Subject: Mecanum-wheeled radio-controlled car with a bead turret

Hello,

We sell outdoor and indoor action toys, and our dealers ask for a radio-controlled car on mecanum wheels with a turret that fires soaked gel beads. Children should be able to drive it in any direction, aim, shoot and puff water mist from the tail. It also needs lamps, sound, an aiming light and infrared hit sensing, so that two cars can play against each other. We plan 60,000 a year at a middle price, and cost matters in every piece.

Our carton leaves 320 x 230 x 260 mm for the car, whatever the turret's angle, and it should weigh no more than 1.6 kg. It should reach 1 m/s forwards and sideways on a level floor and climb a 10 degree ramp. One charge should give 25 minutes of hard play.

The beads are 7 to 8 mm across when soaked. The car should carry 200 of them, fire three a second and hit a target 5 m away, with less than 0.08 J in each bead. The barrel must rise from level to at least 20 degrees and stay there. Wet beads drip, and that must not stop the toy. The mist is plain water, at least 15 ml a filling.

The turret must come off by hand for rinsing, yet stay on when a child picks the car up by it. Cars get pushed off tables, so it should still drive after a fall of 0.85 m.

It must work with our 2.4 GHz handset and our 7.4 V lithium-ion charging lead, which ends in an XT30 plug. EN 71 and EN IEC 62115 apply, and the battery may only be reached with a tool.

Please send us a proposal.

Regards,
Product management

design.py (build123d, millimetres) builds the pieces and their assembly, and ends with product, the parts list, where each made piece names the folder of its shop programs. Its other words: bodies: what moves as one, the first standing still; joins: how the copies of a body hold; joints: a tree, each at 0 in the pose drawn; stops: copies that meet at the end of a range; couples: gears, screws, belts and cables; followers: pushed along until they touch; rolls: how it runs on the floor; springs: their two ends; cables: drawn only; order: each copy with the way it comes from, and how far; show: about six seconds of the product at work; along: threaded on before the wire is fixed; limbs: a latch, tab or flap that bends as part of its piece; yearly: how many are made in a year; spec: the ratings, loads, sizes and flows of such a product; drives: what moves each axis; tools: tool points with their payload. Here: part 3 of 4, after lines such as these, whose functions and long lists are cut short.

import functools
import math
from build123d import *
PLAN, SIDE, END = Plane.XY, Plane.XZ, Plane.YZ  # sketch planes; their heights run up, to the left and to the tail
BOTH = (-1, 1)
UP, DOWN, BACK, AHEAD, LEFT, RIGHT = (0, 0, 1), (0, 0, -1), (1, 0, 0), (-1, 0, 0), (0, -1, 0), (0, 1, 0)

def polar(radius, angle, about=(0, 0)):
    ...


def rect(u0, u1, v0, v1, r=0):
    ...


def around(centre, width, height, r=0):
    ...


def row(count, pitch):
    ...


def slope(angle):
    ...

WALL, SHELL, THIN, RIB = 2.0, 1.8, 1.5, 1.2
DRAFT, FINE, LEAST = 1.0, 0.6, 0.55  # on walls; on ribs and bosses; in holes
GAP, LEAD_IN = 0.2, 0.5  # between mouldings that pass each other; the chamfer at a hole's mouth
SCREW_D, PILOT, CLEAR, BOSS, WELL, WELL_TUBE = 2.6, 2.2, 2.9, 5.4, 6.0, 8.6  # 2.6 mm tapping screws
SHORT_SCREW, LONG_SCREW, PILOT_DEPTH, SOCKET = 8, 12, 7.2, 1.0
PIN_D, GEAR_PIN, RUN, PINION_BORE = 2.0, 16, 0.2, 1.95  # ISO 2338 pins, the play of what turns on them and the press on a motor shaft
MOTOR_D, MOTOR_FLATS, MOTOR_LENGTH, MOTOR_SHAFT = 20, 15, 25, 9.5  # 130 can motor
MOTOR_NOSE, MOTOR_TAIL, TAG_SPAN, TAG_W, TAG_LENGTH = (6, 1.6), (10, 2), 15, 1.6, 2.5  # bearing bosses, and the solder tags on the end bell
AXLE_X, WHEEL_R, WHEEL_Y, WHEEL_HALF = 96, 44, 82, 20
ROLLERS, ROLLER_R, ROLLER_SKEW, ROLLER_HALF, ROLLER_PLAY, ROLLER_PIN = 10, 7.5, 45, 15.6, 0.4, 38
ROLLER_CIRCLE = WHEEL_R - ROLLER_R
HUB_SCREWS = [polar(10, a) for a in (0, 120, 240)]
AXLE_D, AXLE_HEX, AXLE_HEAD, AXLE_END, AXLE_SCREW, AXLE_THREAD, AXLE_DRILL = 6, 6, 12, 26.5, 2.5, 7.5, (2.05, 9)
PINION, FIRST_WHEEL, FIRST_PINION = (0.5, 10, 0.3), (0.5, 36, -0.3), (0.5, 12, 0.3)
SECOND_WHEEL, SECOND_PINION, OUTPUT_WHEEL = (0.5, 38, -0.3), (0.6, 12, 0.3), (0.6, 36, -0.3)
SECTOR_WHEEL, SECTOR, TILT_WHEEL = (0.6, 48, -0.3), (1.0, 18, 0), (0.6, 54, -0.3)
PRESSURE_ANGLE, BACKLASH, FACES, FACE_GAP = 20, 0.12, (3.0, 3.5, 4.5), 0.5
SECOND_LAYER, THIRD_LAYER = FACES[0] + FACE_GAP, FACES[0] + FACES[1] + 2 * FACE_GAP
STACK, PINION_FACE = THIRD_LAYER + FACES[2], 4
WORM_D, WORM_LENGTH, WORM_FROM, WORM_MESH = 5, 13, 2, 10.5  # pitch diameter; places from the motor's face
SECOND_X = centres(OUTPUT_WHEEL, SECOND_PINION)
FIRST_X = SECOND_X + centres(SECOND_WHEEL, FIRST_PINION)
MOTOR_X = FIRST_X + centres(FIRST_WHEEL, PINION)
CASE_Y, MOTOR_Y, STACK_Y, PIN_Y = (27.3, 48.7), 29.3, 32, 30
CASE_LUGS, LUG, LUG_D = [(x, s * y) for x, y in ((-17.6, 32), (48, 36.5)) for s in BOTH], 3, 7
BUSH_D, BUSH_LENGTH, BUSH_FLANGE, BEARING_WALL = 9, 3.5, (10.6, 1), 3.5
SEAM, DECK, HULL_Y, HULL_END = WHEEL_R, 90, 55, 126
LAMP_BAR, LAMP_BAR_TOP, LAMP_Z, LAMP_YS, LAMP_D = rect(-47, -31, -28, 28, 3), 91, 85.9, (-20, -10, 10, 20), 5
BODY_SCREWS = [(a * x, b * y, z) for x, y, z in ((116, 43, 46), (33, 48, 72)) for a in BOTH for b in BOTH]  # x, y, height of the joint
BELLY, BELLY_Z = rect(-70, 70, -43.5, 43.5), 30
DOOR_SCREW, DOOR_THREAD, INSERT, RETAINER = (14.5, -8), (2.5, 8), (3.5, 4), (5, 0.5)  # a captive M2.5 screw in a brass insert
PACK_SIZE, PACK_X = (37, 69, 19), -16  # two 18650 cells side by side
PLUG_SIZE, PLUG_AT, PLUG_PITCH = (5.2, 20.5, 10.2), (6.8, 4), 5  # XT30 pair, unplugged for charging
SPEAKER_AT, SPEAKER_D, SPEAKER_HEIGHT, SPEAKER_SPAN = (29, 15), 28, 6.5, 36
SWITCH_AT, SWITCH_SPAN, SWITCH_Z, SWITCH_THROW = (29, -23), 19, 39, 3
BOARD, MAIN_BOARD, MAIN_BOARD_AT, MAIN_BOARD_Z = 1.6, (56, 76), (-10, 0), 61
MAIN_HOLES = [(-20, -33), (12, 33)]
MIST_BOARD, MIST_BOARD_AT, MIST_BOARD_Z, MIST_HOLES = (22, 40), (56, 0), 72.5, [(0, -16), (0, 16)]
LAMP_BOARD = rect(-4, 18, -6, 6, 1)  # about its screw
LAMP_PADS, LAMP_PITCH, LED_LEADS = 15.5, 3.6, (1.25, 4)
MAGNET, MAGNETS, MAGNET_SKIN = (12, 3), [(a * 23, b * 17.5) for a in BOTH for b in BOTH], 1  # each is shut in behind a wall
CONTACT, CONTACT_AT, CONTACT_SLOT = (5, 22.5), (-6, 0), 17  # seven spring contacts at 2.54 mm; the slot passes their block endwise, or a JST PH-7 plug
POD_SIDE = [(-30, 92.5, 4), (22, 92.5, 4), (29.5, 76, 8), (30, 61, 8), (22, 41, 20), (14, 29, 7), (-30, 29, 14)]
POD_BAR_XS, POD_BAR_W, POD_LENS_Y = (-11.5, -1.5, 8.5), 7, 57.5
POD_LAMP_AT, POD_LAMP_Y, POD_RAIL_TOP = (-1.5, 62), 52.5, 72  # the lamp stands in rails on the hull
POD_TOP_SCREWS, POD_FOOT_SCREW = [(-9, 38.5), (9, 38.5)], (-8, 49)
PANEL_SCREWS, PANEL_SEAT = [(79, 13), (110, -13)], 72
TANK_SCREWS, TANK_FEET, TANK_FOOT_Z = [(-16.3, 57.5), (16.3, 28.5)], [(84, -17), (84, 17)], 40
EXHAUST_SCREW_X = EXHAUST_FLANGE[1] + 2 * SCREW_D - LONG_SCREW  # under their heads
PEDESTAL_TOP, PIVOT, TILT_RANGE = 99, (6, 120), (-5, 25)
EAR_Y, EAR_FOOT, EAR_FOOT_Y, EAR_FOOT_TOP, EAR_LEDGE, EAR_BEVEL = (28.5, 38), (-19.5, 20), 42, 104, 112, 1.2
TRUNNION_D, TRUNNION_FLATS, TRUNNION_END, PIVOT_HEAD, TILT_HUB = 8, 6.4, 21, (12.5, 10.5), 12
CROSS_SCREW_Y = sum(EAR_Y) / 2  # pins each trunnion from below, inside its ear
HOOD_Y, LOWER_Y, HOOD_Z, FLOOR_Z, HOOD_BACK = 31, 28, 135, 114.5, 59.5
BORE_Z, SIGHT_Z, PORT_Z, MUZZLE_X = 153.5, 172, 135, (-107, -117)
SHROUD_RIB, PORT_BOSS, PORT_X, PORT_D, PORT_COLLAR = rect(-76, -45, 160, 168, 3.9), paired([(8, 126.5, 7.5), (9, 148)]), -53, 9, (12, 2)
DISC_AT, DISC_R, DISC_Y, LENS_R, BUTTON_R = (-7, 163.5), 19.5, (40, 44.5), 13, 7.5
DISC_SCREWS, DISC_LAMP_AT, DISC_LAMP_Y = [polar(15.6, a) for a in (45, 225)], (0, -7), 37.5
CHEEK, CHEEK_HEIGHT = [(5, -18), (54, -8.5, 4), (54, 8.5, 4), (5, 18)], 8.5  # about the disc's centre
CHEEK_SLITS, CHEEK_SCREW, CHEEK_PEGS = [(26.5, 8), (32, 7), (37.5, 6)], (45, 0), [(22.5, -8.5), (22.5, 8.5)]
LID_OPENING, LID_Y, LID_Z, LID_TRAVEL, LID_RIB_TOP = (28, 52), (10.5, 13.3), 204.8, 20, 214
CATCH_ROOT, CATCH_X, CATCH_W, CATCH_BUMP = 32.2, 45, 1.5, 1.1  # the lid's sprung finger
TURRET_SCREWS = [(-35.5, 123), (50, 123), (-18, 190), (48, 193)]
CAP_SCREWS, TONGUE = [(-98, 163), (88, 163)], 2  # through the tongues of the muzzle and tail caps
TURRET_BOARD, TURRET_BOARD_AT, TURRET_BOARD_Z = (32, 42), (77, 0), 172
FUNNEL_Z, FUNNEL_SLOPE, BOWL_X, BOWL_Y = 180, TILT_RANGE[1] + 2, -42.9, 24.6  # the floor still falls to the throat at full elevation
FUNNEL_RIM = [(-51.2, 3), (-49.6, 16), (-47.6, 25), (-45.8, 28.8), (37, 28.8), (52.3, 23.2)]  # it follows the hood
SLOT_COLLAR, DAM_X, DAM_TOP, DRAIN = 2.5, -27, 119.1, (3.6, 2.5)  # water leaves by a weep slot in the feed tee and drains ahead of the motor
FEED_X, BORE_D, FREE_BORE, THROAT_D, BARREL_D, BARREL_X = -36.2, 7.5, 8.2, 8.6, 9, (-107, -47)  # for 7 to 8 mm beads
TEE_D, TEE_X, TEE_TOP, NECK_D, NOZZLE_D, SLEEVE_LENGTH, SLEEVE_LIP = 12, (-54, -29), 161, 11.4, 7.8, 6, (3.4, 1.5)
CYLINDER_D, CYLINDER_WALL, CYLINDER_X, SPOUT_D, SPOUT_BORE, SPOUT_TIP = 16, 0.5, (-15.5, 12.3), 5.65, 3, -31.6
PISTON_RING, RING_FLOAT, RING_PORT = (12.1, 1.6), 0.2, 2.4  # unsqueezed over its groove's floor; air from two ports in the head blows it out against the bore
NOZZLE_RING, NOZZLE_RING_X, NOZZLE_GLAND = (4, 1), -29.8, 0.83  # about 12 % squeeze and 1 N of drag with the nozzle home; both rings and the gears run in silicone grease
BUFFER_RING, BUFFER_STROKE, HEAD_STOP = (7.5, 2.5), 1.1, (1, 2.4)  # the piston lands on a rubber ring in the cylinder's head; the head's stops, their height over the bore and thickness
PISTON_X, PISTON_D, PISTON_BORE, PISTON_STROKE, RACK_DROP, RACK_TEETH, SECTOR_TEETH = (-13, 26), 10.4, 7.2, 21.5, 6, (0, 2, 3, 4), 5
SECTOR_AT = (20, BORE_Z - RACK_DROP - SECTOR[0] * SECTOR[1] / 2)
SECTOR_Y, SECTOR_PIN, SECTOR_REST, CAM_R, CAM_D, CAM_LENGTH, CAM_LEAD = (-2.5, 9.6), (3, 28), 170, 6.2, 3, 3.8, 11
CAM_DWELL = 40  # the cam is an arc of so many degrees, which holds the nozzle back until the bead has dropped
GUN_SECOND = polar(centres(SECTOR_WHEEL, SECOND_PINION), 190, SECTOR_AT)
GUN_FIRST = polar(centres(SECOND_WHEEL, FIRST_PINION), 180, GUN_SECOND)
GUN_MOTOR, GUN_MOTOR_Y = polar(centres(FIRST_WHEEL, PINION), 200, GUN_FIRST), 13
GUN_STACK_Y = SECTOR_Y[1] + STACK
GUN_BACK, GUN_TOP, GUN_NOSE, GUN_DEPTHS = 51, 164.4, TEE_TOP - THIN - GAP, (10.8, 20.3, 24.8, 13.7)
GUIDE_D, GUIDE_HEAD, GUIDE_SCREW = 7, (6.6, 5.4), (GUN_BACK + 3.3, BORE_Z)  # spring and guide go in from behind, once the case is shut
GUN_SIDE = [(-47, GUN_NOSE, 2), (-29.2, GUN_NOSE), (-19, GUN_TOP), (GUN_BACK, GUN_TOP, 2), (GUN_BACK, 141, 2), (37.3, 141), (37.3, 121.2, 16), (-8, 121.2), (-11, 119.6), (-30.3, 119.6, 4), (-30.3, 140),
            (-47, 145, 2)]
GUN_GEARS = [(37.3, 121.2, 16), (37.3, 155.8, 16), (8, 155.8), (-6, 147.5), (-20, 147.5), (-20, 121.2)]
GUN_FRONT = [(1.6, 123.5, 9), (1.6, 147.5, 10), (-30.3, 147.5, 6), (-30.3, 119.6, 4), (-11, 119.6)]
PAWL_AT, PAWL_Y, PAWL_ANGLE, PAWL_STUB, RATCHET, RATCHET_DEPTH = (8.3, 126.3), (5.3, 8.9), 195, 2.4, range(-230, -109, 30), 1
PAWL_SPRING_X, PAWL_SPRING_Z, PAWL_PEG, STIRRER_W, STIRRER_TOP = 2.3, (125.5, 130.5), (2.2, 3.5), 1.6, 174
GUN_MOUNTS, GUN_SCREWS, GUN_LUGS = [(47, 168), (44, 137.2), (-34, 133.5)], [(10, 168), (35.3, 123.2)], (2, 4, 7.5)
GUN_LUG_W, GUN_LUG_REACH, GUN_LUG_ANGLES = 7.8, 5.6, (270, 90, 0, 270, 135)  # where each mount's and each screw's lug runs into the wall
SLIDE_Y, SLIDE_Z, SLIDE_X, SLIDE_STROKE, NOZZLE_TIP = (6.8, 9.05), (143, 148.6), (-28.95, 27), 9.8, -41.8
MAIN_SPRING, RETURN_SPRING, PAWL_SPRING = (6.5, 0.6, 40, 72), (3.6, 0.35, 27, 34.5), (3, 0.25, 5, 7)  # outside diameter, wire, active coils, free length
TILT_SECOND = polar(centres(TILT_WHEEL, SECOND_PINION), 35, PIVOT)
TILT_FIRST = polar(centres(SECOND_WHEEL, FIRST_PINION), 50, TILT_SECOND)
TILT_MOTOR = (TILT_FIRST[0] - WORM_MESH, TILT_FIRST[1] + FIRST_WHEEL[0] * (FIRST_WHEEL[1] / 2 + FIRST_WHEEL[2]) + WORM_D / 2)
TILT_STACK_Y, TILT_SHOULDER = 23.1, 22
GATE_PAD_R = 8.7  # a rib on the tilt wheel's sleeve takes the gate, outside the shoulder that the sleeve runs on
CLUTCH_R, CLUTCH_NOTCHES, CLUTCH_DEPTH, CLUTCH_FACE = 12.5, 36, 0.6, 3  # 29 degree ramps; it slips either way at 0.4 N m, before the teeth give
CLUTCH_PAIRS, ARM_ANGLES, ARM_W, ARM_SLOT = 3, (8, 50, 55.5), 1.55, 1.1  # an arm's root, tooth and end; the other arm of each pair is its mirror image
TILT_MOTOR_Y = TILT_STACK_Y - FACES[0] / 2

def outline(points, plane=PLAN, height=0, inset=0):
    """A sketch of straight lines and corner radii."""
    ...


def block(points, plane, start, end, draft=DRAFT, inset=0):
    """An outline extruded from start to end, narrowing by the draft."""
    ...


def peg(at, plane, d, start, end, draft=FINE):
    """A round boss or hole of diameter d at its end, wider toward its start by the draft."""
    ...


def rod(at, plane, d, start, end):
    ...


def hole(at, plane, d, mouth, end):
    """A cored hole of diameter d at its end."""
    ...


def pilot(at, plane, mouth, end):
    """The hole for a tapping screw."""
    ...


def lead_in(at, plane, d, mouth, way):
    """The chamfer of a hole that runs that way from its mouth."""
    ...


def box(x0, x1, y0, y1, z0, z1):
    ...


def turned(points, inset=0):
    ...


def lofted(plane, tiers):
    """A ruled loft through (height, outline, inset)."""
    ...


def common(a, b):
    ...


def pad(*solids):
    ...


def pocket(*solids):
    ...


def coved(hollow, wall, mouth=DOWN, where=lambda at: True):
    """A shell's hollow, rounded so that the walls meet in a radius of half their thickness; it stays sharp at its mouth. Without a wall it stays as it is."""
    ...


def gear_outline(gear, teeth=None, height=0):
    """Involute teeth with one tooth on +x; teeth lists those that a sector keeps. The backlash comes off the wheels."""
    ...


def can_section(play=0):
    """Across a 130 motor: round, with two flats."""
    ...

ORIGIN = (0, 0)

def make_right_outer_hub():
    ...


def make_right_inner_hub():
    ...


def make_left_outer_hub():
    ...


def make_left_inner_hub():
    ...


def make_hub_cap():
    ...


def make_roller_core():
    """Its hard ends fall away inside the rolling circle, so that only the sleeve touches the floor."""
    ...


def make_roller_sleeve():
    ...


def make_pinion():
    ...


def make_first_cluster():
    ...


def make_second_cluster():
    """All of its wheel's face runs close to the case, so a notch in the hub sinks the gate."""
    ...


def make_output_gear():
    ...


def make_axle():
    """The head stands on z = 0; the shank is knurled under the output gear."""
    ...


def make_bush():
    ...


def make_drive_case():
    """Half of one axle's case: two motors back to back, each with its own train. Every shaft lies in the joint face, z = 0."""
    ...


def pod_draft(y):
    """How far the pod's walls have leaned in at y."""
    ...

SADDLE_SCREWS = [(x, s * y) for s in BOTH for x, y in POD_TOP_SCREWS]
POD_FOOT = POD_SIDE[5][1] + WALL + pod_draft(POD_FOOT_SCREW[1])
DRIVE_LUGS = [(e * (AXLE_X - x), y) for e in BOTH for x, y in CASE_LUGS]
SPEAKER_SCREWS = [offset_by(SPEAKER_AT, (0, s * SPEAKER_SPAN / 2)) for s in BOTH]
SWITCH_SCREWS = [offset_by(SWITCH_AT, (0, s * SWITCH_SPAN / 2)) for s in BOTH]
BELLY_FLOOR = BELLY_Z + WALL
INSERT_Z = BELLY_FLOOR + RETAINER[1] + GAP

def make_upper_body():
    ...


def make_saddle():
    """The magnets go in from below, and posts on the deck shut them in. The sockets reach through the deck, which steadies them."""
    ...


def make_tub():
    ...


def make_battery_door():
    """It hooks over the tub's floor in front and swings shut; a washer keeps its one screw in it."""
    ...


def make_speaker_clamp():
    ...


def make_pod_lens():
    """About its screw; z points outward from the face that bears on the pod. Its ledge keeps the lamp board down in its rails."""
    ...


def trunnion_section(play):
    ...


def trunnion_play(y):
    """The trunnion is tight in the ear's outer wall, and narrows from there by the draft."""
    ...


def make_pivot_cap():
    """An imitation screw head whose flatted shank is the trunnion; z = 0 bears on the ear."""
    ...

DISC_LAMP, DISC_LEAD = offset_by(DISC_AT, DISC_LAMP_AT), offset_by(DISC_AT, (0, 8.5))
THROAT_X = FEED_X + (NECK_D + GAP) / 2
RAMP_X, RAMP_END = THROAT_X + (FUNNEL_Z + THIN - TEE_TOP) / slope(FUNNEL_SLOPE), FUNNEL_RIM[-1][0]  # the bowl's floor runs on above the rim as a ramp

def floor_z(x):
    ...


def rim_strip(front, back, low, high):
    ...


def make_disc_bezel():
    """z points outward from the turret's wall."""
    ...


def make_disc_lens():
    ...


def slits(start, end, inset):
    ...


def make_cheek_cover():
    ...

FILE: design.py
def make_cheek_lens():
    under, first, last = CHEEK_HEIGHT - THIN, CHEEK_SLITS[0][0], CHEEK_SLITS[-1][0]
    with BuildPart() as lens:
        extrude(outline(rect(first - 2.4, last + 2.6, -5, 5, 1), PLAN, under), -RIB)
        pad(*slits(under, CHEEK_HEIGHT - 0.3, 0.12), *[block(around((x, 0), 1.6, 6), PLAN, under - 1, 0.1) for x in (first + 1, last)])
    return lens.part


def make_hopper_lid():
    """The finger on its left edge clicks over a web of the turret, shut and open."""
    (front, back), edge, tip = LID_OPENING, -LID_Y[1], CATCH_X + 2
    relief = [(CATCH_ROOT, edge + CATCH_W), (tip, edge + CATCH_W), (tip, edge - 1), (tip + RIB, edge - 1), (tip + RIB, edge + CATCH_W + RIB), (CATCH_ROOT, edge + CATCH_W + RIB)]
    with BuildPart() as lid:
        with BuildSketch(PLAN.offset(LID_Z)):
            add(outline(rect(front - 2, back + 2, edge, -edge, 1)))
            add(outline([(CATCH_X - 1.7, edge), (CATCH_X, edge - CATCH_BUMP - 0.1, 0.8), (CATCH_X + 1.7, edge)]))
            add(outline(relief), mode=Mode.SUBTRACT)
        extrude(amount=THIN)
        pad(block(rect(back - 3.2, back - 0.4, -7, 7, 1.3), PLAN, LID_Z + THIN, LID_RIB_TOP, 2))
        fillet(lid.edges().group_by(Axis.Z)[-1], 0.9)
    return lid.part


def funnel_cone(out):
    """The bowl's inside (out = 0) or its outside (out = THIN), which stands off more where the wall is steep."""
    neck, back = NECK_D + GAP + 1.4 * out, out * slope(FUNNEL_SLOPE / 2)
    throat, mouth = around((THROAT_X + back - neck / 2, 0), neck, neck, neck / 2 - 0.1), rect(BOWL_X - out, RAMP_X + back, -BOWL_Y - out / 2, BOWL_Y + out / 2, 2)
    return lofted(PLAN, [(TEE_TOP - out, throat, 0), (FUNNEL_Z + THIN - out, mouth, 0)])


def make_funnel():
    """A collar keeps the water that runs down the floor out of the stirrer's slot."""
    rim = block([*FUNNEL_RIM, *[(x, -y) for x, y in FUNNEL_RIM[::-1]]], PLAN, FUNNEL_Z, LID_Z, 0)
    front, back = THROAT_X + 0.1, SLIDE_X[0] + SLIDE_STROKE + 3.6
    banks = [(front, floor_z(front) - 1), (back, floor_z(back) - 1), (back, floor_z(back) + SLOT_COLLAR), (front, floor_z(front) + SLOT_COLLAR)]
    collar = common(block(banks, SIDE, -5, 5, 0), block(rect(front, back, -STIRRER_W / 2 - SHELL, STIRRER_W / 2 + SHELL, 1), PLAN, GUN_NOSE, STIRRER_TOP, FINE))
    with BuildPart() as funnel:
        add(funnel_cone(THIN))
        pad(box(-60, RAMP_END, -HOOD_Y - 1, HOOD_Y + 1, FUNNEL_Z, FUNNEL_Z + THIN))
        fillet([edge for edge in funnel.edges().filter_by_position(Axis.Z, FUNNEL_Z, FUNNEL_Z) if BOWL_X - 2 * THIN < edge.center().X < RAMP_X + THIN and abs(edge.center().Y) < BOWL_Y + THIN], THIN / 2)
        add(block([(-60, GUN_NOSE), (RAMP_X - 3, GUN_NOSE), (RAMP_X - 3, FUNNEL_Z), (-60, FUNNEL_Z)], SIDE, -HOOD_Y, HOOD_Y, 0), mode=Mode.INTERSECT)
        pad(funnel_cone(THIN), common(block(rim_strip(-60, RAMP_END + 1, -THIN, 0), SIDE, -HOOD_Y, HOOD_Y, 0), rim))
        pocket(funnel_cone(0), rod((FEED_X, 0), PLAN, NECK_D + GAP, GUN_NOSE, TEE_TOP + 0.01))
        pad(collar)
        pocket(stirrer_slot(GUN_NOSE, STIRRER_TOP, LEAST))
    return funnel.part


# Tilt gearing

TILT_WHEEL_Y, CLUTCH_PITCH = TILT_STACK_Y - STACK, 360 / CLUTCH_NOTCHES


def make_tilt_wheel():
    """Rides on the clutch hub, whose arms spring into its ring of notches; z points outward from its inner face."""
    cup, shoulder = CLUTCH_FACE + GAP, TILT_SHOULDER - TILT_WHEEL_Y
    notches = [polar(CLUTCH_R + CLUTCH_DEPTH * (1 - k % 2), k * CLUTCH_PITCH / 2) for k in range(2 * CLUTCH_NOTCHES)]
    with BuildPart() as wheel:
        extrude(gear_outline(TILT_WHEEL), cup + RIB)
        pad(peg(ORIGIN, PLAN, TILT_HUB + 2.8, cup, shoulder), block(around((-GATE_PAD_R + 0.7, 0), 3, 2.2, 0.6), PLAN, cup, shoulder, FINE))
        pocket(block(notches, PLAN, 0, cup, 0), hole(ORIGIN, PLAN, TILT_HUB + 0.15, cup, shoulder))
    return wheel.part


def make_clutch_hub():
    """Keyed to the left trunnion; the turret's left half turns on its shank. Placed as the wheel is."""
    (root, tooth, tip), rim, face, pair = ARM_ANGLES, CLUTCH_R - 0.3, GAP / 2, 360 / CLUTCH_PAIRS
    shoulder, end, keyed, slot_r = TILT_SHOULDER - TILT_WHEEL_Y, EAR_Y[0] - TILT_WHEEL_Y, EAR_Y[0] - TRUNNION_END + 0.5, rim - ARM_W - ARM_SLOT / 2
    with BuildPart() as hub:
        with BuildSketch(PLAN.offset(face)):
            Circle(rim)
            with PolarLocations(0, CLUTCH_PAIRS):
                for at in (tooth, pair - tooth):
                    add(outline([polar(CLUTCH_R + CLUTCH_DEPTH + 0.02, at), *[polar(CLUTCH_R - CLUTCH_DEPTH, at + s * CLUTCH_PITCH) for s in BOTH]]))
                SlotArc(Edge.make_three_point_arc(*[polar(slot_r, a) for a in (root, pair / 2, pair - root)]), ARM_SLOT, mode=Mode.SUBTRACT)
                add(outline([polar(slot_r, tip), polar(rim + 2, tip), polar(rim + 2, pair - tip), polar(slot_r, pair - tip)]), mode=Mode.SUBTRACT)
        extrude(amount=CLUTCH_FACE)
        pad(peg(ORIGIN, PLAN, TILT_HUB, CLUTCH_FACE, shoulder, LEAST), rod(ORIGIN, PLAN, TILT_HUB, shoulder, end))
        loft([trunnion_section(trunnion_play(EAR_Y[0] - depth) + 0.05).moved(Pos(0, 0, end - depth)) for depth in (0, keyed)], ruled=True, mode=Mode.SUBTRACT)
        pocket(peg(ORIGIN, PLAN, TRUNNION_D + 0.4, 0, end - keyed))
    return hub.part


def make_worm():
    """One right-hand start; its section across the axis is twisted along z."""
    module, lead = FIRST_WHEEL[0], math.pi * FIRST_WHEEL[0]
    tip, root, start = WORM_D / 2 + module, WORM_D / 2 - 1.25 * module, WORM_LENGTH - 5 * lead
    half = lambda r: 360 / lead * (lead / 4 - 0.02 - (r - WORM_D / 2) * slope(PRESSURE_ANGLE))
    flanks = [Edge.make_spline([Vector(*polar(r, s * half(r))) for r in (root + (tip - root) * k / 4 for k in range(5))]) for s in BOTH]
    arcs = [Edge.make_three_point_arc(polar(r, -half(r)), polar(r, middle), polar(r, half(r))) for r, middle in ((tip, 0), (root, 180))]
    with BuildPart() as worm:
        add(Solid.extrude_linear_with_rotation(Face(Wire.combine(flanks + arcs)[0]).moved(Pos(0, 0, start)), (0, 0, start), (0, 0, 5 * lead), 5 * 360))
        pad(rod(ORIGIN, PLAN, WORM_D, 0, start))
        pocket(turned([(WORM_D / 2, start), (tip + 1, start), (tip + 1, start + 1.5)]), turned([(root - 0.1, WORM_LENGTH), (tip + 1, WORM_LENGTH), (tip + 1, WORM_LENGTH - 2.2)]))
        pocket(rod(ORIGIN, PLAN, PINION_BORE, -1, MOTOR_SHAFT - WORM_FROM + 1))
    return worm.part


# Launcher

BULKHEAD_X, GUIDE_Y = TEE_X[1] - 2.2, GUIDE_D / 2 + 0.05


def gun_skin(way, inset=0):
    """The left (way = 1) or right case half. The seat of the motor's end bell keeps its square corners."""
    motor = around(GUN_MOTOR, MOTOR_FLATS + 2 * THIN + 0.6, MOTOR_D + 2 * THIN + 0.8, 4)
    trays = [(GUN_SIDE, GUN_DEPTHS[0])] + ([(motor, GUN_DEPTHS[3])] if way > 0 else [(GUN_GEARS, GUN_DEPTHS[1]), (GUN_FRONT, GUN_DEPTHS[2])])
    first, *others = [coved(block(points, SIDE, -way * bool(inset), way * (depth - inset), FINE, inset - slope(FINE) * bool(inset)), 0 if points is motor else inset, (0, way, 0))
                      for points, depth in trays]
    return first.fuse(*others)


def gun_rib(way, x0, x1, z0, z1, to_y=0):
    return block(rect(x0, x1, z0, z1), SIDE, way * 25, way * to_y, 0.5, -(25 - to_y) * slope(0.5))

def head_stop(way):
    """A rib on edge beside the nozzle, with a radius at its foot, takes the piston's blow from the cylinder's head into the side wall."""
    front, back, low, high = BULKHEAD_X + RIB - 0.1, CYLINDER_X[0] - THIN - GAP, BORE_Z + HEAD_STOP[0], BORE_Z + sum(HEAD_STOP)
    wall, tip = GUN_DEPTHS[0] - THIN, NOZZLE_D / 2 + 0.8
    side = [(front, low), (back, low), (back, 166), (back - RIB, 166), (back - RIB, high, THIN), (front, high)]
    with BuildPart() as stop:
        add(block(rect(front - 2, back + 2, low - 2, 168), SIDE, way * wall, way * GUN_DEPTHS[0], 0))
        pad(block(side, SIDE, way * wall, way * tip, 0.5, (tip - wall) * slope(0.5)))
        fillet(stop.faces().filter_by(SIDE).sort_by(Axis.Y)[1].inner_wires()[0].edges(), THIN / 2)
    return stop.part


def gun_ribs(way):
    """The bulkhead that cradles the feed tee and keeps its water from the motor, the cylinder's cradles and end stops, and the rail over the piston."""
    under, (front, back) = SLIDE_Z[1] + 0.5, CYLINDER_X
    return [*[gun_rib(way, x, x + RIB, low, 166) for x, low in ((BULKHEAD_X, 139), (front + 2.5, under), (-3, under))],
            gun_rib(way, front - THIN - GAP - RIB, front - THIN - GAP, BORE_Z + 4.5, 166), head_stop(way),
            gun_rib(way, back + GAP, back + GAP + RIB, BORE_Z + 7.7, 166), gun_rib(way, back + 1, GUN_BACK, BORE_Z + 7.7, 166, 1.2)]


def stirrer_slot(bottom, top, draft=0):
    return block(rect(SLIDE_X[0] - 0.3, SLIDE_X[0] + SLIDE_STROKE + 2.1, -STIRRER_W / 2 - 0.3, STIRRER_W / 2 + 0.3), PLAN, bottom, top, -draft)


def gun_notches():
    """Seats for feed tee, cylinder and spring guide, the stirrer's slot, and the drain ahead of the bulkhead."""
    bore = (0, BORE_Z)
    return [rod(bore, END, TEE_D + 0.1, -48, TEE_X[1]), rod((FEED_X, 0), PLAN, NECK_D + GAP, BORE_Z, GUN_TOP + 1),
            block(rect(-4.6, 4.6, BORE_Z, GUN_TOP), END, -48, TEE_X[1], 0), rod(bore, END, CYLINDER_D + 0.1, CYLINDER_X[0] - THIN, CYLINDER_X[1]),
            rod(bore, END, 2 * GUIDE_Y, GUN_BACK - 3, GUN_BACK + 1), stirrer_slot(BORE_Z, GUN_TOP + 1), box(BULKHEAD_X - 0.1 - DRAIN[0], BULKHEAD_X - 0.1, -DRAIN[1], DRAIN[1], 139, 145)]


def gun_lug(at, way, thickness):
    """Round about its screw, and joined to the wall at its full width."""
    r, angle = GUN_LUG_W / 2, GUN_LUG_ANGLES[(GUN_MOUNTS + GUN_SCREWS).index(at)]
    corners = [(-r, -r, r), (GUN_LUG_REACH, -r, 0), (GUN_LUG_REACH, r, 0), (-r, r, r)]
    return block([(*polar(v, angle + 90, polar(u, angle, at)), radius) for u, v, radius in corners], SIDE, 0, way * thickness)


def gun_sockets():
    """They take the left half's two spigots, which line the halves up after the gear pins enter."""
    return [peg(at, SIDE, BOSS - 1 + 0.1, 0, -SOCKET, 10) for at in GUN_SCREWS]


def make_left_gun_case():
    (x, z), floor, tilt_y = GUN_MOTOR, GUN_DEPTHS[0], TILT_STACK_Y - THIRD_LAYER + FACE_GAP - 0.5
    pins = [(GUN_FIRST, GAP + THIRD_LAYER - FACE_GAP - GUN_STACK_Y), (GUN_SECOND, GAP - SECTOR_Y[1])]
    rails = [gun_rib(1, -12, GUN_BACK, SLIDE_Z[0] - GAP - RIB, SLIDE_Z[0] - GAP, 7), gun_rib(1, SLIDE_X[1] - 2.5, GUN_BACK, SLIDE_Z[0] + 4.1, SLIDE_Z[0] + 4.1 + RIB, 5.4),
             *[gun_rib(1, CYLINDER_X[1] + 2, GUN_BACK, BORE_Z + s * 1.3, BORE_Z + s * (1.3 + RIB), 6) for s in BOTH],
             gun_rib(1, x - 3, x + 3, 118, z - MOTOR_D / 2 - GAP), gun_rib(1, x + MOTOR_FLATS / 2 + GAP, x + MOTOR_FLATS / 2 + GAP + RIB, z - 7, z - 1.5),
             gun_rib(1, PAWL_AT[0] - RIB / 2, PAWL_AT[0] + RIB / 2, 118, PAWL_AT[1])]
    with BuildPart() as case:
        add(gun_skin(1))
        pad(*[gun_lug(at, 1, GUN_LUGS[1]) for at in GUN_MOUNTS], *[gun_lug(at, 1, GUN_LUGS[2]) for at in GUN_SCREWS], peg(TILT_FIRST, SIDE, 4.4, floor - 1, tilt_y + 0.3 - 0.5))
        pad(block(rect(TILT_MOTOR[0] - 22, TILT_MOTOR[0] - 3, TILT_MOTOR[1] - 1, TILT_MOTOR[1] + 1), SIDE, floor - 1, TILT_MOTOR_Y - MOTOR_FLATS / 2 - 0.1))
        pocket(gun_skin(1, THIN).cut(*gun_ribs(1), *rails))
        pad(*[peg(at, SIDE, BOSS - 1, 0, -SOCKET) for at in GUN_SCREWS])
        pad(*[peg(at, SIDE, 4, floor - 1, top, 0.5) for at, top in pins], peg(TILT_SECOND, SIDE, 4, floor - 1, floor - 2.8),
            peg(SECTOR_AT, SIDE, 5.8, floor - 1, GAP - SECTOR_Y[0]), peg(PAWL_AT, SIDE, 4, floor - 1, 0.1 - PAWL_Y[0], 0.5), peg(PAWL_AT, SIDE, PAWL_STUB - 0.1, 0, -PAWL_Y[1]))
        pad(block(rect(PAWL_SPRING_X - 2.3, PAWL_SPRING_X + 2.3, PAWL_SPRING_Z[0] - RIB, PAWL_SPRING_Z[0]), SIDE, floor - 1, -PAWL_Y[1], 0.5, -0.17))
        pocket(*gun_notches(), *[hole(at, SIDE, PIN_D + 0.02, top, top + 6) for at, top in pins], hole(SECTOR_AT, SIDE, SECTOR_PIN[0] + 0.02, GAP - SECTOR_Y[0], floor - 1.4),
               rod(GUN_MOTOR, SIDE, MOTOR_TAIL[0] + 2, floor, floor + 4), block(around(GUN_MOTOR, TAG_W + 2.4, TAG_SPAN + 3, 1), SIDE, floor, floor + 4, 0))
        pocket(*[hole(at, SIDE, CLEAR, GUN_LUGS[1], 0) for at in GUN_MOUNTS], *[pilot(at, SIDE, GUN_LUGS[2], -SOCKET) for at in GUN_SCREWS],
               hole(TILT_FIRST, SIDE, PIN_D + 0.05, floor + 6, floor + 0.3), rod(TILT_SECOND, SIDE, PIN_D + 0.05, floor - 1.7, floor + 1))
    return case.part


def make_right_gun_case():
    (x, z), (_, gears, front, _) = GUN_MOTOR, GUN_DEPTHS
    pins = [(GUN_FIRST, GUN_STACK_Y, front), (GUN_SECOND, GUN_STACK_Y - SECOND_LAYER, gears)]
    ledges = [*[gun_rib(-1, -32, x - 4.5, z + dz - RIB / 2, z + dz + RIB / 2, GUN_MOTOR_Y + 0.1) for dz in (-5, 5)],
              gun_rib(-1, x - RIB / 2, x + RIB / 2, 118, z - 5.5, GUN_MOTOR_Y + 0.1)]
    sides = [*[gun_rib(-1, -32, x - MOTOR_FLATS / 2 - GAP, z + dz - RIB / 2, z + dz + RIB / 2, 2) for dz in (-5, 5)],
             gun_rib(-1, x - RIB / 2, x + RIB / 2, 118, z - MOTOR_D / 2 - GAP, 2), gun_rib(-1, x - 5, x, z + MOTOR_D / 2 + GAP, z + MOTOR_D / 2 + GAP + RIB, 2)]
    head = CYLINDER_X[0] - THIN - GAP
    keepers = [gun_rib(-1, PAWL_AT[0] - 0.7, PAWL_AT[0] + 0.7, 118, PAWL_AT[1] - 0.7, PAWL_Y[1] + 0.15), gun_rib(-1, head - RIB, head, BORE_Z - 8, BORE_Z - 4.5, 0.5)]
    with BuildPart() as case:
        add(gun_skin(-1))
        pad(*[gun_lug(at, -1, GUN_LUGS[0]) for at in GUN_MOUNTS], *[gun_lug(at, -1, SOCKET + SHELL) for at in GUN_SCREWS],
            *[peg(at, SIDE, 4.6, 1 - depth, -top - 4.1) for at, top, depth in pins])
        pocket(gun_skin(-1, THIN).cut(*gun_ribs(-1), *ledges, *sides, *keepers, peg(SECTOR_AT, SIDE, 5.8, -gears, -SECTOR_Y[1] - FACES[2] - GAP),
                                      *[peg(at, SIDE, 4.6, -depth - 4, -top - GAP) for at, top, depth in pins]))
        pad(block(rect(SLIDE_X[1] + SLIDE_STROKE + 1, GUN_BACK - 2 * THIN - 0.2, SLIDE_Z[0] + 1.1, SLIDE_Z[0] + 2.7), SIDE, 1 - GUN_DEPTHS[0], 4.9, FINE))
        pad(block([(GUN_BACK - 1, BORE_Z - 5), (GUN_BACK + GUIDE_HEAD[0], BORE_Z - 4, 3), (GUN_BACK + GUIDE_HEAD[0], BORE_Z + 4, 3), (GUN_BACK - 1, BORE_Z + 5)], SIDE,
                  -GUIDE_Y, -GUIDE_Y - WALL))
        pocket(*gun_notches(), *[rod(at, SIDE, PIN_D + 0.04, -top, -top - 3.1) for at, top, _ in pins],
               hole(SECTOR_AT, SIDE, SECTOR_PIN[0] + 0.02, -SECTOR_Y[1] - FACES[2], 1.3 - gears), *[rod(at, SIDE, CLEAR, 1, -4) for at in GUN_MOUNTS + GUN_SCREWS])
        pocket(*[lead_in(at, SIDE, PIN_D, -top - GAP, -1) for at, top, _ in pins], lead_in(SECTOR_AT, SIDE, SECTOR_PIN[0], -SECTOR_Y[1] - FACES[2] - GAP, -1),
               *gun_sockets(), rod(GUIDE_SCREW, SIDE, CLEAR, 0, -GUIDE_Y - WALL))
    return case.part


DRUM_R = SECTOR[0] * (SECTOR[1] / 2 + 1) + 0.1


def make_sector_gear():
    """Five teeth draw the piston, the cam under them the nozzle slide, and the drum is the pawl's ratchet. Its first tooth lies on +x."""
    teeth, wheel = 6.5, SECTOR_Y[1] - SECTOR_Y[0]
    top, bore = wheel + FACES[2], (SECTOR_PIN[0] + RUN / 2) / 2
    with BuildPart() as gear:
        extrude(gear_outline(SECTOR, range(1 - SECTOR_TEETH, 1)), teeth)
        pad(peg(ORIGIN, PLAN, 2 * DRUM_R - 0.1, wheel, teeth, FINE))
        with BuildSketch():
            SlotArc(Edge.make_three_point_arc(*[polar(CAM_R, k * CAM_DWELL / 2 - CAM_LEAD) for k in range(3)]), CAM_D)
        extrude(amount=CAM_LENGTH, dir=DOWN, taper=FINE)
        pocket(*[block([polar(DRUM_R + 0.5, a), polar(DRUM_R - RATCHET_DEPTH, a), polar(DRUM_R + GAP, a - 24)], PLAN, wheel, teeth, -FINE) for a in RATCHET])
        extrude(gear_outline(SECTOR_WHEEL, height=wheel), FACES[2])
        pocket(turned([(3.4, WALL), (5.9, WALL), (6.1, teeth + WALL), (7.8, teeth + WALL), (7.9, wheel + WALL), (11.9, wheel + WALL), (12, top + 1), (3.2, top + 1)]),
               turned([(0, 0), (bore + 0.4, 0), (bore, 0.4), (bore, top - 0.4), (bore + 0.4, top), (0, top)]))
    return gear.part


def make_pawl():
    """Keeps the main spring from running the train backward. Its own spring sits on the peg under its arm."""
    (x, z), nose, seat, middle = PAWL_AT, polar(DRUM_R + 0.05, PAWL_ANGLE, SECTOR_AT), PAWL_SPRING_Z[1], sum(PAWL_Y) / 2
    arm = [nose, (x + 0.4, z + 6.9, 1), (x + 2, z + 1), (x - 2.3, z), (x - 2.3, seat, 0.5), (PAWL_SPRING_X - 2.6, seat), (PAWL_SPRING_X - 2.6, seat + 1.7), (x - 2, seat + 1.7, 1),
           (x - 0.8, z + 9)]
    with BuildPart() as pawl:
        for face in PAWL_Y:
            pad(block(arm, SIDE, -middle, -face, FINE), peg(PAWL_AT, SIDE, 5.2, -middle, -face))
        pad(peg((PAWL_SPRING_X, middle), PLAN, PAWL_PEG[0] - 0.4, seat + 0.5, seat - PAWL_PEG[1], 3))
        pocket(rod(PAWL_AT, SIDE, PAWL_STUB + RUN, 0, -12))
    return pawl.part


CYLINDER_BORE, CYLINDER_LEAD_IN = CYLINDER_D - 2 * CYLINDER_WALL, 0.3
PISTON_RING_X, RACK_X = PISTON_X[0] + 2.5, SECTOR_AT[0] - 1


def make_piston():
    """About the bore's axis. The rack's second tooth is left out so that the sector picks up the first."""
    (front, back), head, module = PISTON_X, CYLINDER_BORE / 2 - 0.15, SECTOR[0]
    root, tip, groove_r = 1.25 * module - RACK_DROP, -RACK_DROP - module, CYLINDER_BORE / 2 - PISTON_RING[1] - RING_FLOAT
    width = lambda z: module * math.pi / 4 - BACKLASH / 2 + (z + RACK_DROP) * slope(PRESSURE_ANGLE)
    near, far = (PISTON_RING_X + s * (PISTON_RING[1] / 2 + RING_FLOAT) for s in BOTH)
    section = [(0, front), (head, front + 0.15, 0.4), (head, near - 0.05), (groove_r, near), (groove_r, far), (head, far + 0.05), (head, front + 4.9),
               (PISTON_D / 2, front + 5), (PISTON_D / 2, back), (0, back)]
    tooth = lambda x: [(x - width(root + 0.3), root + 0.3), (x - width(tip), tip), (x + width(tip), tip), (x + width(root + 0.3), root + 0.3)]
    with BuildPart() as piston:
        add(turned(section).moved(END.location))
        pocket(box(front + 5.5, back + 1, -6, 6, -8, root), *[box(front, PISTON_RING_X, s * groove_r, s * CYLINDER_D, -RING_PORT / 2, RING_PORT / 2) for s in BOTH])
        pad(*[block(tooth(RACK_X - k * module * math.pi), SIDE, -2, 2, 0) for k in RACK_TEETH])
        pad(block(rect(back - 10, back, -1.1, 1.1), SIDE, 3, 9), box(back - 10, back, -1, 1, 4, GUN_TOP - THIN - GAP - BORE_Z))
        pocket(peg(ORIGIN, END, PISTON_BORE - 0.2, back + 1, front + WALL, 0.5))
    return piston.part


def make_cylinder():
    with BuildPart() as tube:
        with BuildSketch():
            Circle(CYLINDER_D / 2)
            Circle(CYLINDER_BORE / 2, mode=Mode.SUBTRACT)
        extrude(amount=CYLINDER_X[1] - CYLINDER_X[0])
        chamfer(tube.edges().group_by(Axis.Z)[-1].sort_by(SortBy.LENGTH)[0], CYLINDER_LEAD_IN)
    return tube.part


def make_barrel():
    with BuildPart() as tube:
        with BuildSketch():
            Circle(BARREL_D / 2)
            Circle(BORE_D / 2, mode=Mode.SUBTRACT)
        extrude(amount=BARREL_X[1] - BARREL_X[0])
    return tube.part


def make_cylinder_head():
    """z runs rearward from the cylinder's front end. A ring on the spout seals in the nozzle, and the buffer stands proud of its seat in the plug."""
    plug, r, tip = BUFFER_RING[1] - BUFFER_STROKE, CYLINDER_BORE / 2 - 0.05, SPOUT_TIP - CYLINDER_X[0]
    ring, root, seat = NOZZLE_RING_X - CYLINDER_X[0], (SPOUT_D + GAP) / 2 - NOZZLE_GLAND, BUFFER_RING[0] / 2 + BUFFER_RING[1]
    gland = [(SPOUT_D / 2, ring - 0.7), (root, ring - 0.65), (root, ring + 0.65), (SPOUT_D / 2, ring + 0.7)]
    with BuildPart() as head:
        revolve(outline([(SPOUT_BORE / 2, tip), (SPOUT_D / 2 - 0.3, tip), (SPOUT_D / 2, tip + 0.4), *gland, (SPOUT_D / 2, -THIN - 0.25),
                         (CYLINDER_D / 2, 0.1 - THIN), (CYLINDER_D / 2, 0), (r, 0), (r, plug - 0.3),
                         (r - 0.3, plug), (seat, plug), (seat - 0.05, 0, 1), (SPOUT_BORE / 2 + 0.15, 0)], SIDE), Axis.Z)
    return head.part


def ahead_of_bracket(top):
    return block(rect(SLIDE_X[0] - 40, SLIDE_X[0] + 2.15, 130, top), SIDE, 20, -20)


def make_nozzle_slide():
    """Its finger reaches up into the funnel and stirs the beads at each shot."""
    (front, back), (low, high), fin = SLIDE_X, SLIDE_Z, SECTOR_AT[0] - 3
    arm = [(front, low), (back, low), (back, low + 3.8), (CYLINDER_X[1] + 2, low + 3.8), (CYLINDER_X[1], high), (front, high)]
    bracket = [(-SLIDE_Y[1], low), (-4, low), (0, BORE_Z - 3), (0, BORE_Z + 3.7), (-3, BORE_Z + 2), (-SLIDE_Y[1], high)]
    finger = block(rect(-STIRRER_W / 2, STIRRER_W / 2, BORE_Z, STIRRER_TOP, 0.7), END, front, front + 3, 0)
    with BuildPart() as slide:
        extrude(outline(arm, SIDE, SLIDE_Y[0]), SLIDE_Y[1] - SLIDE_Y[0])
        pad(common(block(bracket, END, front, front + 3, 0).fuse(peg((0, BORE_Z), END, NOZZLE_D, front + 3, NOZZLE_TIP, LEAST), finger), ahead_of_bracket(STIRRER_TOP + 1)),
            block(rect(back - THIN, back, low, low + 3.8), SIDE, SLIDE_Y[0], 5.2))
        pad(block(rect(fin, fin + 2.2, SECTOR_AT[1] + 3.3, low + 3, 0.6), SIDE, SLIDE_Y[0], 3.2))
        pocket(hole((0, BORE_Z), END, SPOUT_D + GAP, NOZZLE_TIP, front + 3))
    return slide.part


def tee_bores():
    """For the barrel, the nozzle and the beads."""
    bore, seat, mouth = (0, BORE_Z), BARREL_X[1] + SLEEVE_LENGTH, peg((FEED_X, 0), PLAN, THROAT_D, TEE_TOP, TEE_TOP - 1, 45)
    return [hole(bore, END, BARREL_D, TEE_X[0], seat), hole(bore, END, FREE_BORE, TEE_X[1], seat), hole((FEED_X, 0), PLAN, THROAT_D, TEE_TOP, BORE_Z).fuse(mouth)]


def make_feed_tee():
    """Water from the beads leaves by the slot under the throat."""
    with BuildPart() as tee:
        add(rod((0, BORE_Z), END, TEE_D - 0.1, *TEE_X))
        pad(rod((FEED_X, 0), PLAN, NECK_D, BORE_Z, TEE_TOP))
        pocket(*tee_bores(), *[block(around((FEED_X, BORE_Z - TEE_D / 2), 2.4, TEE_D - FREE_BORE + 0.8), SIDE, 0, s * TEE_D, -FINE) for s in BOTH])
    return tee.part


def make_breech_sleeve():
    """Its lip holds the bead until the air comes, and the nozzle seals in its mouth."""
    r, seal = BARREL_D / 2 + 0.1, NOZZLE_TIP - BARREL_X[1]
    with BuildPart() as sleeve:
        revolve(outline([(BORE_D / 2, 0), (r, 0), (r, SLEEVE_LENGTH), (FREE_BORE / 2 - 0.1, SLEEVE_LENGTH), (NOZZLE_D / 2 - 0.13, seal), SLEEVE_LIP], SIDE), Axis.Z)
    return sleeve.part


SPRING_SEAT = GUN_BACK - 2 * THIN - 0.1


def make_spring_guide():
    """z runs forward from the spring's seat. Its head stops on the case and is screwed to the tab beside it; the second hole cores out the collar."""
    wall, (length, width) = SPRING_SEAT - GUN_BACK, GUIDE_HEAD
    with BuildPart() as guide:
        revolve(outline([(0, wall - LEAD_IN), (GUIDE_D / 2, wall - LEAD_IN), (GUIDE_D / 2, -LEAD_IN), (GUIDE_D / 2 - 0.3, 0), (2.3, 0), (1.75, 26), (1.2, 27), (0, 27)], SIDE), Axis.Z)
        pad(*[block(rect(-width / 2, width / 2, wall - length, wall), END, 0, side, LEAST) for side in (GUIDE_Y, -GUIDE_Y - 1)])
        pocket(*[rod((0, z), END, PILOT, -GUIDE_D, GUIDE_D) for z in (SPRING_SEAT - GUIDE_SCREW[0], -WALL)])
    return guide.part


def coil(spring, length):
    with BuildPart() as tube:
        with BuildSketch():
            Circle(spring[0] / 2)
            Circle(spring[0] / 2 - spring[1], mode=Mode.SUBTRACT)
        extrude(amount=length)
    return tube.part


MAIN_FITTED, RETURN_FITTED = SPRING_SEAT - PISTON_X[0] - WALL, GUN_BACK - THIN - 0.1 - SLIDE_X[1]


def make_main_spring():
    return coil(MAIN_SPRING, MAIN_FITTED)


def make_pawl_spring():
    return coil(PAWL_SPRING, PAWL_SPRING_Z[1] - PAWL_SPRING_Z[0])


def make_return_spring():
    return coil(RETURN_SPRING, RETURN_FITTED)


# Circuit boards, bare

def bare_board(points, holes):
    with BuildPart() as board:
        extrude(outline(points), BOARD)
        if holes:
            with Locations(*[(*at, BOARD) for at in holes]):
                Hole(CLEAR / 2)
    return board.part


def make_main_board():
    return bare_board(around(ORIGIN, *MAIN_BOARD, 1), MAIN_HOLES)


def make_mist_board():
    return bare_board(around(ORIGIN, *MIST_BOARD, 1), MIST_HOLES)


def make_turret_board():
    return bare_board(around(ORIGIN, *TURRET_BOARD, 1), [])


def make_lamp_board():
    return bare_board(LAMP_BOARD, [ORIGIN])


# Bought parts

def revolved(points):
    with BuildPart() as part:
        revolve(outline(points, SIDE), Axis.Z)
    return part.part


def make_screw(d, length, head_d, head, point):
    with BuildPart() as screw:
        revolve(outline([(0, -length), (d * (0.1 if point > 1 else 0.4), -length), (d / 2, point - length), (d / 2, 0), (head_d / 2, 0), (head_d / 2, head * 0.58),
                         (head_d / 3, head), (0, head)], SIDE), Axis.Z)
        pocket(*[block(around(ORIGIN, *size), PLAN, head, head - 1.1, 0) for size in ((2.6, 0.6), (0.6, 2.6))])
    return screw.part


def make_pin(d, length):
    return revolved([(0, 0), (d * 0.4, 0), (d / 2, d / 10), (d / 2, length - d / 10), (d * 0.4, length), (0, length)])


def make_motor_can():
    with BuildPart() as can:
        extrude(can_section(), MOTOR_LENGTH, dir=(0, 0, -1))
        pad(rod(ORIGIN, PLAN, MOTOR_NOSE[0], 0, MOTOR_NOSE[1]), rod(ORIGIN, PLAN, MOTOR_TAIL[0], -MOTOR_LENGTH, -MOTOR_LENGTH - MOTOR_TAIL[1]))
        pad(*[block(around((x, 0), 0.4, TAG_W), PLAN, -MOTOR_LENGTH, -MOTOR_LENGTH - TAG_LENGTH, 0) for x in row(2, TAG_SPAN)])
        pocket(rod(ORIGIN, PLAN, PIN_D + 0.06, -MOTOR_LENGTH - 0.1, 3), rod(ORIGIN, PLAN, 12.6, -16.2, -5.8))
    return can.part


def make_motor_rotor():
    return revolved([(0, -MOTOR_LENGTH), (PIN_D / 2, -MOTOR_LENGTH), (PIN_D / 2, -16), (6, -16), (6, -6), (PIN_D / 2, -6), (PIN_D / 2, MOTOR_SHAFT), (0, MOTOR_SHAFT)])


def make_pack():
    with BuildPart() as pack:
        extrude(outline(around((0, PACK_SIZE[2] / 2), PACK_SIZE[0], PACK_SIZE[2], PACK_SIZE[2] / 2), SIDE), PACK_SIZE[1] / 2, both=True)
    return pack.part


def make_plug():
    width, length, height = PLUG_SIZE
    with BuildPart() as plug:
        extrude(outline([(-width / 2, 0, 2), (width / 2, 0, 2), (width / 2, height, 0.5), (-width / 2, height, 0.5)], SIDE), length / 2, both=True)
    return plug.part


def make_speaker():
    r = SPEAKER_D / 2
    return revolved([(0, 1), (r - 2, 0.6), (r - 2, 0), (r, 0), (r, 2.5), (8, 4), (8, SPEAKER_HEIGHT), (0, SPEAKER_HEIGHT)])


def make_switch_body():
    with BuildPart() as body:
        extrude(outline(around(ORIGIN, 6, SWITCH_SPAN + 5.4, 1)), 0.6)
        pad(block(around(ORIGIN, 6, 12), PLAN, 0.6, 6.6, 0))
        pocket(block(around(ORIGIN, 3.6, 3.5 + SWITCH_THROW), PLAN, -1, 2, 0), block(around(ORIGIN, 4.6, 6.1 + SWITCH_THROW), PLAN, 1, 3.2, 0),
               *[rod((0, s * SWITCH_SPAN / 2), PLAN, CLEAR, -1, 1) for s in BOTH])
    return body.part


def make_switch_knob():
    with BuildPart() as knob:
        extrude(outline(around(ORIGIN, 4.4, 6), PLAN, 1.1), 2)
        pad(block(around(ORIGIN, 3.4, 3.4), PLAN, 1.1, BELLY_Z - 0.5 - SWITCH_Z, 0))
    return knob.part


def make_led(d, height):
    flange = d / 2 + 0.4
    with BuildPart() as led:
        revolve(outline([(0, 0), (flange, 0), (flange, 1), (d / 2, 1), (d / 2, height, d / 2 - 0.1), (0, height)], SIDE), Axis.Z)
        pad(*[block(around((s * LED_LEADS[0], 0), 0.5, 0.5), PLAN, 0, -LED_LEADS[1], 0) for s in BOTH])
    return led.part


def make_receiver():
    with BuildPart() as receiver:
        extrude(outline(around(ORIGIN, 6, 6, 0.5)), -3)
        revolve(outline([(0, 0), (LAMP_D / 2, 0), (LAMP_D / 2, 3, 2.2), (0, 3)], SIDE), Axis.Z)
    return receiver.part


def make_disc(d, height):
    with BuildPart() as disc:
        Cylinder(d / 2, height, align=(Align.CENTER, Align.CENTER, Align.MIN))
    return disc.part


def make_contact_block(height):
    with BuildPart() as contacts:
        extrude(outline(around(ORIGIN, *CONTACT, 0.5)), height)
    return contacts.part


def make_oring(bore, cord):
    with BuildPart() as ring:
        Torus((bore + cord) / 2, cord / 2)
    return ring.part


def make_insert():
    return revolved(rect(DOOR_THREAD[0] / 2, INSERT[0] / 2, -INSERT[1], 0))


def make_retainer():
    return revolved(rect(DOOR_THREAD[0] / 2 - 0.03, RETAINER[0] / 2, 0, RETAINER[1]))


# Places

HOME = Location()


def place(origin, z=UP, x=None):
    return Plane(origin, x or ((0, 1, 0) if z[0] else BACK), z).location


def across(at, y, way, angle=0):
    """On an axis across the tank through at = (x, z), pointing to that side, its x turned up from the tail by angle."""
    u, v = polar(1, angle)
    return place((at[0], y, at[1]), (0, way, 0), (u, 0, v))


def meshed(angle, at, gear, other_at, other):
    """How far the other gear is turned when it meshes with one that is turned by angle."""
    line = math.degrees(math.atan2(other_at[1] - at[1], other_at[0] - at[0]))
    return line + 180 + 180 / other[1] - (angle - line) * gear[1] / other[1]


def train(at, angle, wheel, second, first, motor):
    """The angles of second cluster, first cluster and pinion."""
    a = meshed(angle, at, wheel, second, SECOND_PINION)
    b = meshed(a, second, SECOND_WHEEL, first, FIRST_PINION)
    return a, b, meshed(b, first, FIRST_WHEEL, motor, PINION)


CORNERS = [(e, s) for e in BOTH for s in BOTH]  # front left, front right, rear left, rear right
CORNER_NAMES = [f"{end} {side}" for end in ("front", "rear") for side in ("left", "right")]
HANDS = [e * s for e, s in CORNERS]  # 1 is the right hand: seen from above, the rollers make an X
WHEELS = [across((e * AXLE_X, WHEEL_R), s * WHEEL_Y, s, 180 / ROLLERS) for e, s in CORNERS]
FLIP = Rot(180, 0, 0)
ROLLER_PLACES = [wheel * Rot(0, 0, k * 360 / ROLLERS) * Pos(ROLLER_CIRCLE, 0, 0) * Rot(-hand * (90 - ROLLER_SKEW), 0, 0)
                 for wheel, hand in zip(WHEELS, HANDS) for k in range(ROLLERS)]
SHAFTS = [[(e * (AXLE_X - x), WHEEL_R) for x in (0, SECOND_X, FIRST_X, MOTOR_X)] for e, _ in CORNERS]
TURNS = [train(at[0], 0, OUTPUT_WHEEL, *at[1:]) for at in SHAFTS]
DRIVES = [(s, at, turn) for (_, s), at, turn in zip(CORNERS, SHAFTS, TURNS)]
GUN_TURNS = train(SECTOR_AT, SECTOR_REST, SECTOR_WHEEL, GUN_SECOND, GUN_FIRST, GUN_MOTOR)
TILT_TURNS = train(PIVOT, 0, TILT_WHEEL, TILT_SECOND, TILT_FIRST, TILT_MOTOR)
TILT_AXIS = place((TILT_MOTOR[0], -TILT_MOTOR_Y, TILT_MOTOR[1]), BACK, UP)
WORM_LEAD = math.pi * FIRST_WHEEL[0]
WORM_TURN = 360 * (5 * WORM_LEAD - WORM_LENGTH + WORM_MESH - WORM_FROM) / -WORM_LEAD + (TILT_TURNS[1] - 90) * FIRST_WHEEL[1]

MOTORS = [*[across(at[3], s * MOTOR_Y, s) for s, at, _ in DRIVES], across(GUN_MOTOR, GUN_MOTOR_Y, 1, 90), TILT_AXIS]
PINIONS = [*[across(at[3], s * (STACK_Y - FACE_GAP), s, turn[2]) for s, at, turn in DRIVES], across(GUN_MOTOR, GUN_STACK_Y + FACE_GAP, -1, GUN_TURNS[2])]
FIRSTS = [*[across(at[2], s * STACK_Y, s, turn[1]) for s, at, turn in DRIVES], across(GUN_FIRST, GUN_STACK_Y, -1, GUN_TURNS[1]),
          across(TILT_FIRST, -TILT_STACK_Y, 1, TILT_TURNS[1])]
SECONDS = [*[across(at[1], s * (STACK_Y + SECOND_LAYER), s, turn[0]) for s, at, turn in DRIVES], across(GUN_SECOND, GUN_STACK_Y - SECOND_LAYER, -1, GUN_TURNS[0]),
           across(TILT_SECOND, SECOND_LAYER - TILT_STACK_Y, 1, TILT_TURNS[0])]
GEAR_PINS = [*[across(at[k], s * PIN_Y, s) for s, at, _ in DRIVES for k in (2, 1)], across(GUN_FIRST, GUN_STACK_Y + 3, -1), across(GUN_SECOND, GUN_STACK_Y - SECOND_LAYER + 3, -1),
             across(TILT_FIRST, -TILT_STACK_Y - 4.4, 1), across(TILT_SECOND, SECOND_LAYER - TILT_STACK_Y - 5.7, 1)]
CASES = [Pos(e * AXLE_X, 0, SEAM) * Rot(0, 0, 90 + 90 * e) * Rot(turn, 0, 0) for e in BOTH for turn in (0, 180)]
BUSHES = [across(at[0], s * y, s * way) for s, at, _ in DRIVES for y, way in ((CASE_Y[0] + BEARING_WALL + 0.05, -1), (CASE_Y[1] - BEARING_WALL - 0.05, 1))]
DISCS = [across(DISC_AT, s * HOOD_Y, s) for s in BOTH]
POD_LAMPS = [across(POD_LAMP_AT, s * (POD_LAMP_Y - BOARD), s, 90) for s in BOTH]
DISC_LAMPS = [across(DISC_LAMP, s * DISC_LAMP_Y, s, 90) for s in BOTH]
MAIN_PLACE, MIST_PLACE, TURRET_PLACE = Pos(*MAIN_BOARD_AT, MAIN_BOARD_Z), Pos(*MIST_BOARD_AT, MIST_BOARD_Z + BOARD) * FLIP, Pos(*TURRET_BOARD_AT, TURRET_BOARD_Z + BOARD) * FLIP
LAMP_WALL, PORT_LAMP_X, SIGHT_X, SIGHT_SIZE = LAMP_BAR[0][0] + WALL + 0.3, PORT_X + 5.5, MUZZLE_X[1] - 5, (6.5, 14)

SHORT_SCREWS = {
    "hubs": [wheel * FLIP * Pos(*at, WALL) for wheel in WHEELS for at in HUB_SCREWS],
    "body": [place((x, y, z - WALL), DOWN) for x, y, z in BODY_SCREWS],
    "pod feet": [place((POD_FOOT_SCREW[0], s * POD_FOOT_SCREW[1], POD_FOOT - WALL), DOWN) for s in BOTH],
    "pod lenses": [across(POD_LAMP_AT, s * (POD_LENS_Y - THIN), -s) for s in BOTH],
    "spring guide": [across(GUIDE_SCREW, GUIDE_Y + WALL, 1)],
    "speaker": [Pos(*at, BELLY_FLOOR + SPEAKER_HEIGHT + WALL) for at in SPEAKER_SCREWS],
    "main board": [MAIN_PLACE * Pos(*at, BOARD) for at in MAIN_HOLES],
    "mist board": [MIST_PLACE * Pos(*at, BOARD) for at in MIST_HOLES],
    "panel": [place((*at, PANEL_SEAT - WALL), DOWN) for at in PANEL_SCREWS],
    "tank": [Pos(*at, TANK_FOOT_Z + WALL) for at in TANK_FEET],
    "turret": [across(at, SOCKET + WALL, 1) for at in TURRET_SCREWS],
    "launcher": [across(at, SOCKET + SHELL, 1) for at in GUN_SCREWS],
    "disc lamps": [lamp * Pos(0, 0, BOARD) for lamp in DISC_LAMPS],
    "trim": [disc * Pos(*at, -SHELL) * FLIP for disc in DISCS for at in (*DISC_SCREWS, CHEEK_SCREW)],
    "switch": [Pos(*at, SWITCH_Z + 0.6) for at in SWITCH_SCREWS],
    "trunnions": [place((PIVOT[0], s * CROSS_SCREW_Y, PIVOT[1] - (TRUNNION_FLATS + trunnion_play(CROSS_SCREW_Y)) / 2), DOWN) for s in BOTH],
}
LONG_SCREWS = {
    "drive cases": [Pos(*at, SEAM + LUG) for at in DRIVE_LUGS],
    "saddle": [Pos(x, y, POD_SIDE[0][1] - pod_draft(abs(y))) for x, y in SADDLE_SCREWS],
    "launcher": [across(at, GUN_LUGS[0], 1) for at in GUN_MOUNTS],
    "caps": [across(at, TONGUE / 2 + WALL, 1) for at in CAP_SCREWS],
    "exhaust": [place((EXHAUST_SCREW_X, *at), AHEAD) for at in TANK_SCREWS],
}

if __name__ == "__main__":
    right_outer, right_inner, left_outer, left_inner = make_right_outer_hub(), make_right_inner_hub(), make_left_outer_hub(), make_left_inner_hub()
    cap, core, sleeve, roller_pin, axle, bush = make_hub_cap(), make_roller_core(), make_roller_sleeve(), make_pin(PIN_D, ROLLER_PIN), make_axle(), make_bush()
    pinion, first, second, output, case, gear_pin = make_pinion(), make_first_cluster(), make_second_cluster(), make_output_gear(), make_drive_case(), make_pin(PIN_D, GEAR_PIN)
    can, rotor, lamp_board, pod_lens, magnet, pivot_cap = make_motor_can(), make_motor_rotor(), make_lamp_board(), make_pod_lens(), make_disc(*MAGNET), make_pivot_cap()
    bezel, lens, cheek, cheek_lens, head_lamp, small_lamp = make_disc_bezel(), make_disc_lens(), make_cheek_cover(), make_cheek_lens(), make_led(LAMP_D, 4.6), make_led(3, 5.2)
    short_screw, long_screw = make_screw(SCREW_D, SHORT_SCREW, 4.9, 2.16, 2.08), make_screw(SCREW_D, LONG_SCREW, 4.9, 2.16, 2.08)
    wheel_screw = make_screw(AXLE_SCREW, 12, 5, 2.1, 0.3)
    assembly = Compound(children=[
        HOME * make_tub(),  # Tub-1
        HOME * make_upper_body(),  # Upper body-1
        HOME * make_saddle(),  # Saddle-1
        HOME * make_battery_door(),  # Battery door-1
        place((*DOOR_SCREW, INSERT_Z), DOWN) * make_insert(),  # Door insert-1
        place((*DOOR_SCREW, INSERT_Z), DOWN) * make_retainer(),  # Door washer-1
        place((*DOOR_SCREW, BELLY_Z), DOWN) * make_screw(*DOOR_THREAD, 5, 2.1, 0.3),  # Door screw-1
        Pos(PACK_X, 0, BELLY_FLOOR + 0.8) * make_pack(),  # Battery pack-1
        Pos(*PLUG_AT, BELLY_FLOOR) * make_plug(),  # Battery plug-1
        Pos(*SPEAKER_AT, BELLY_FLOOR) * make_speaker(),  # Speaker-1
        Pos(*SPEAKER_AT, BELLY_FLOOR + SPEAKER_HEIGHT) * make_speaker_clamp(),  # Speaker clamp-1
        Pos(*SWITCH_AT, SWITCH_Z) * make_switch_body(),  # Switch body-1
        Pos(SWITCH_AT[0], SWITCH_AT[1] - SWITCH_THROW / 2, SWITCH_Z) * make_switch_knob(),  # Switch knob-1
        MAIN_PLACE * make_main_board(),  # Main board-1
        MIST_PLACE * make_mist_board(),  # Mist board-1
        *[at * lamp_board for at in POD_LAMPS + DISC_LAMPS],  # Lamp board
        *[place((LAMP_WALL + 1, y, LAMP_Z), AHEAD) * head_lamp for y in LAMP_YS],  # Head lamp
        place((LAMP_WALL, 0, LAMP_Z), AHEAD) * make_receiver(),  # Hit sensor-1
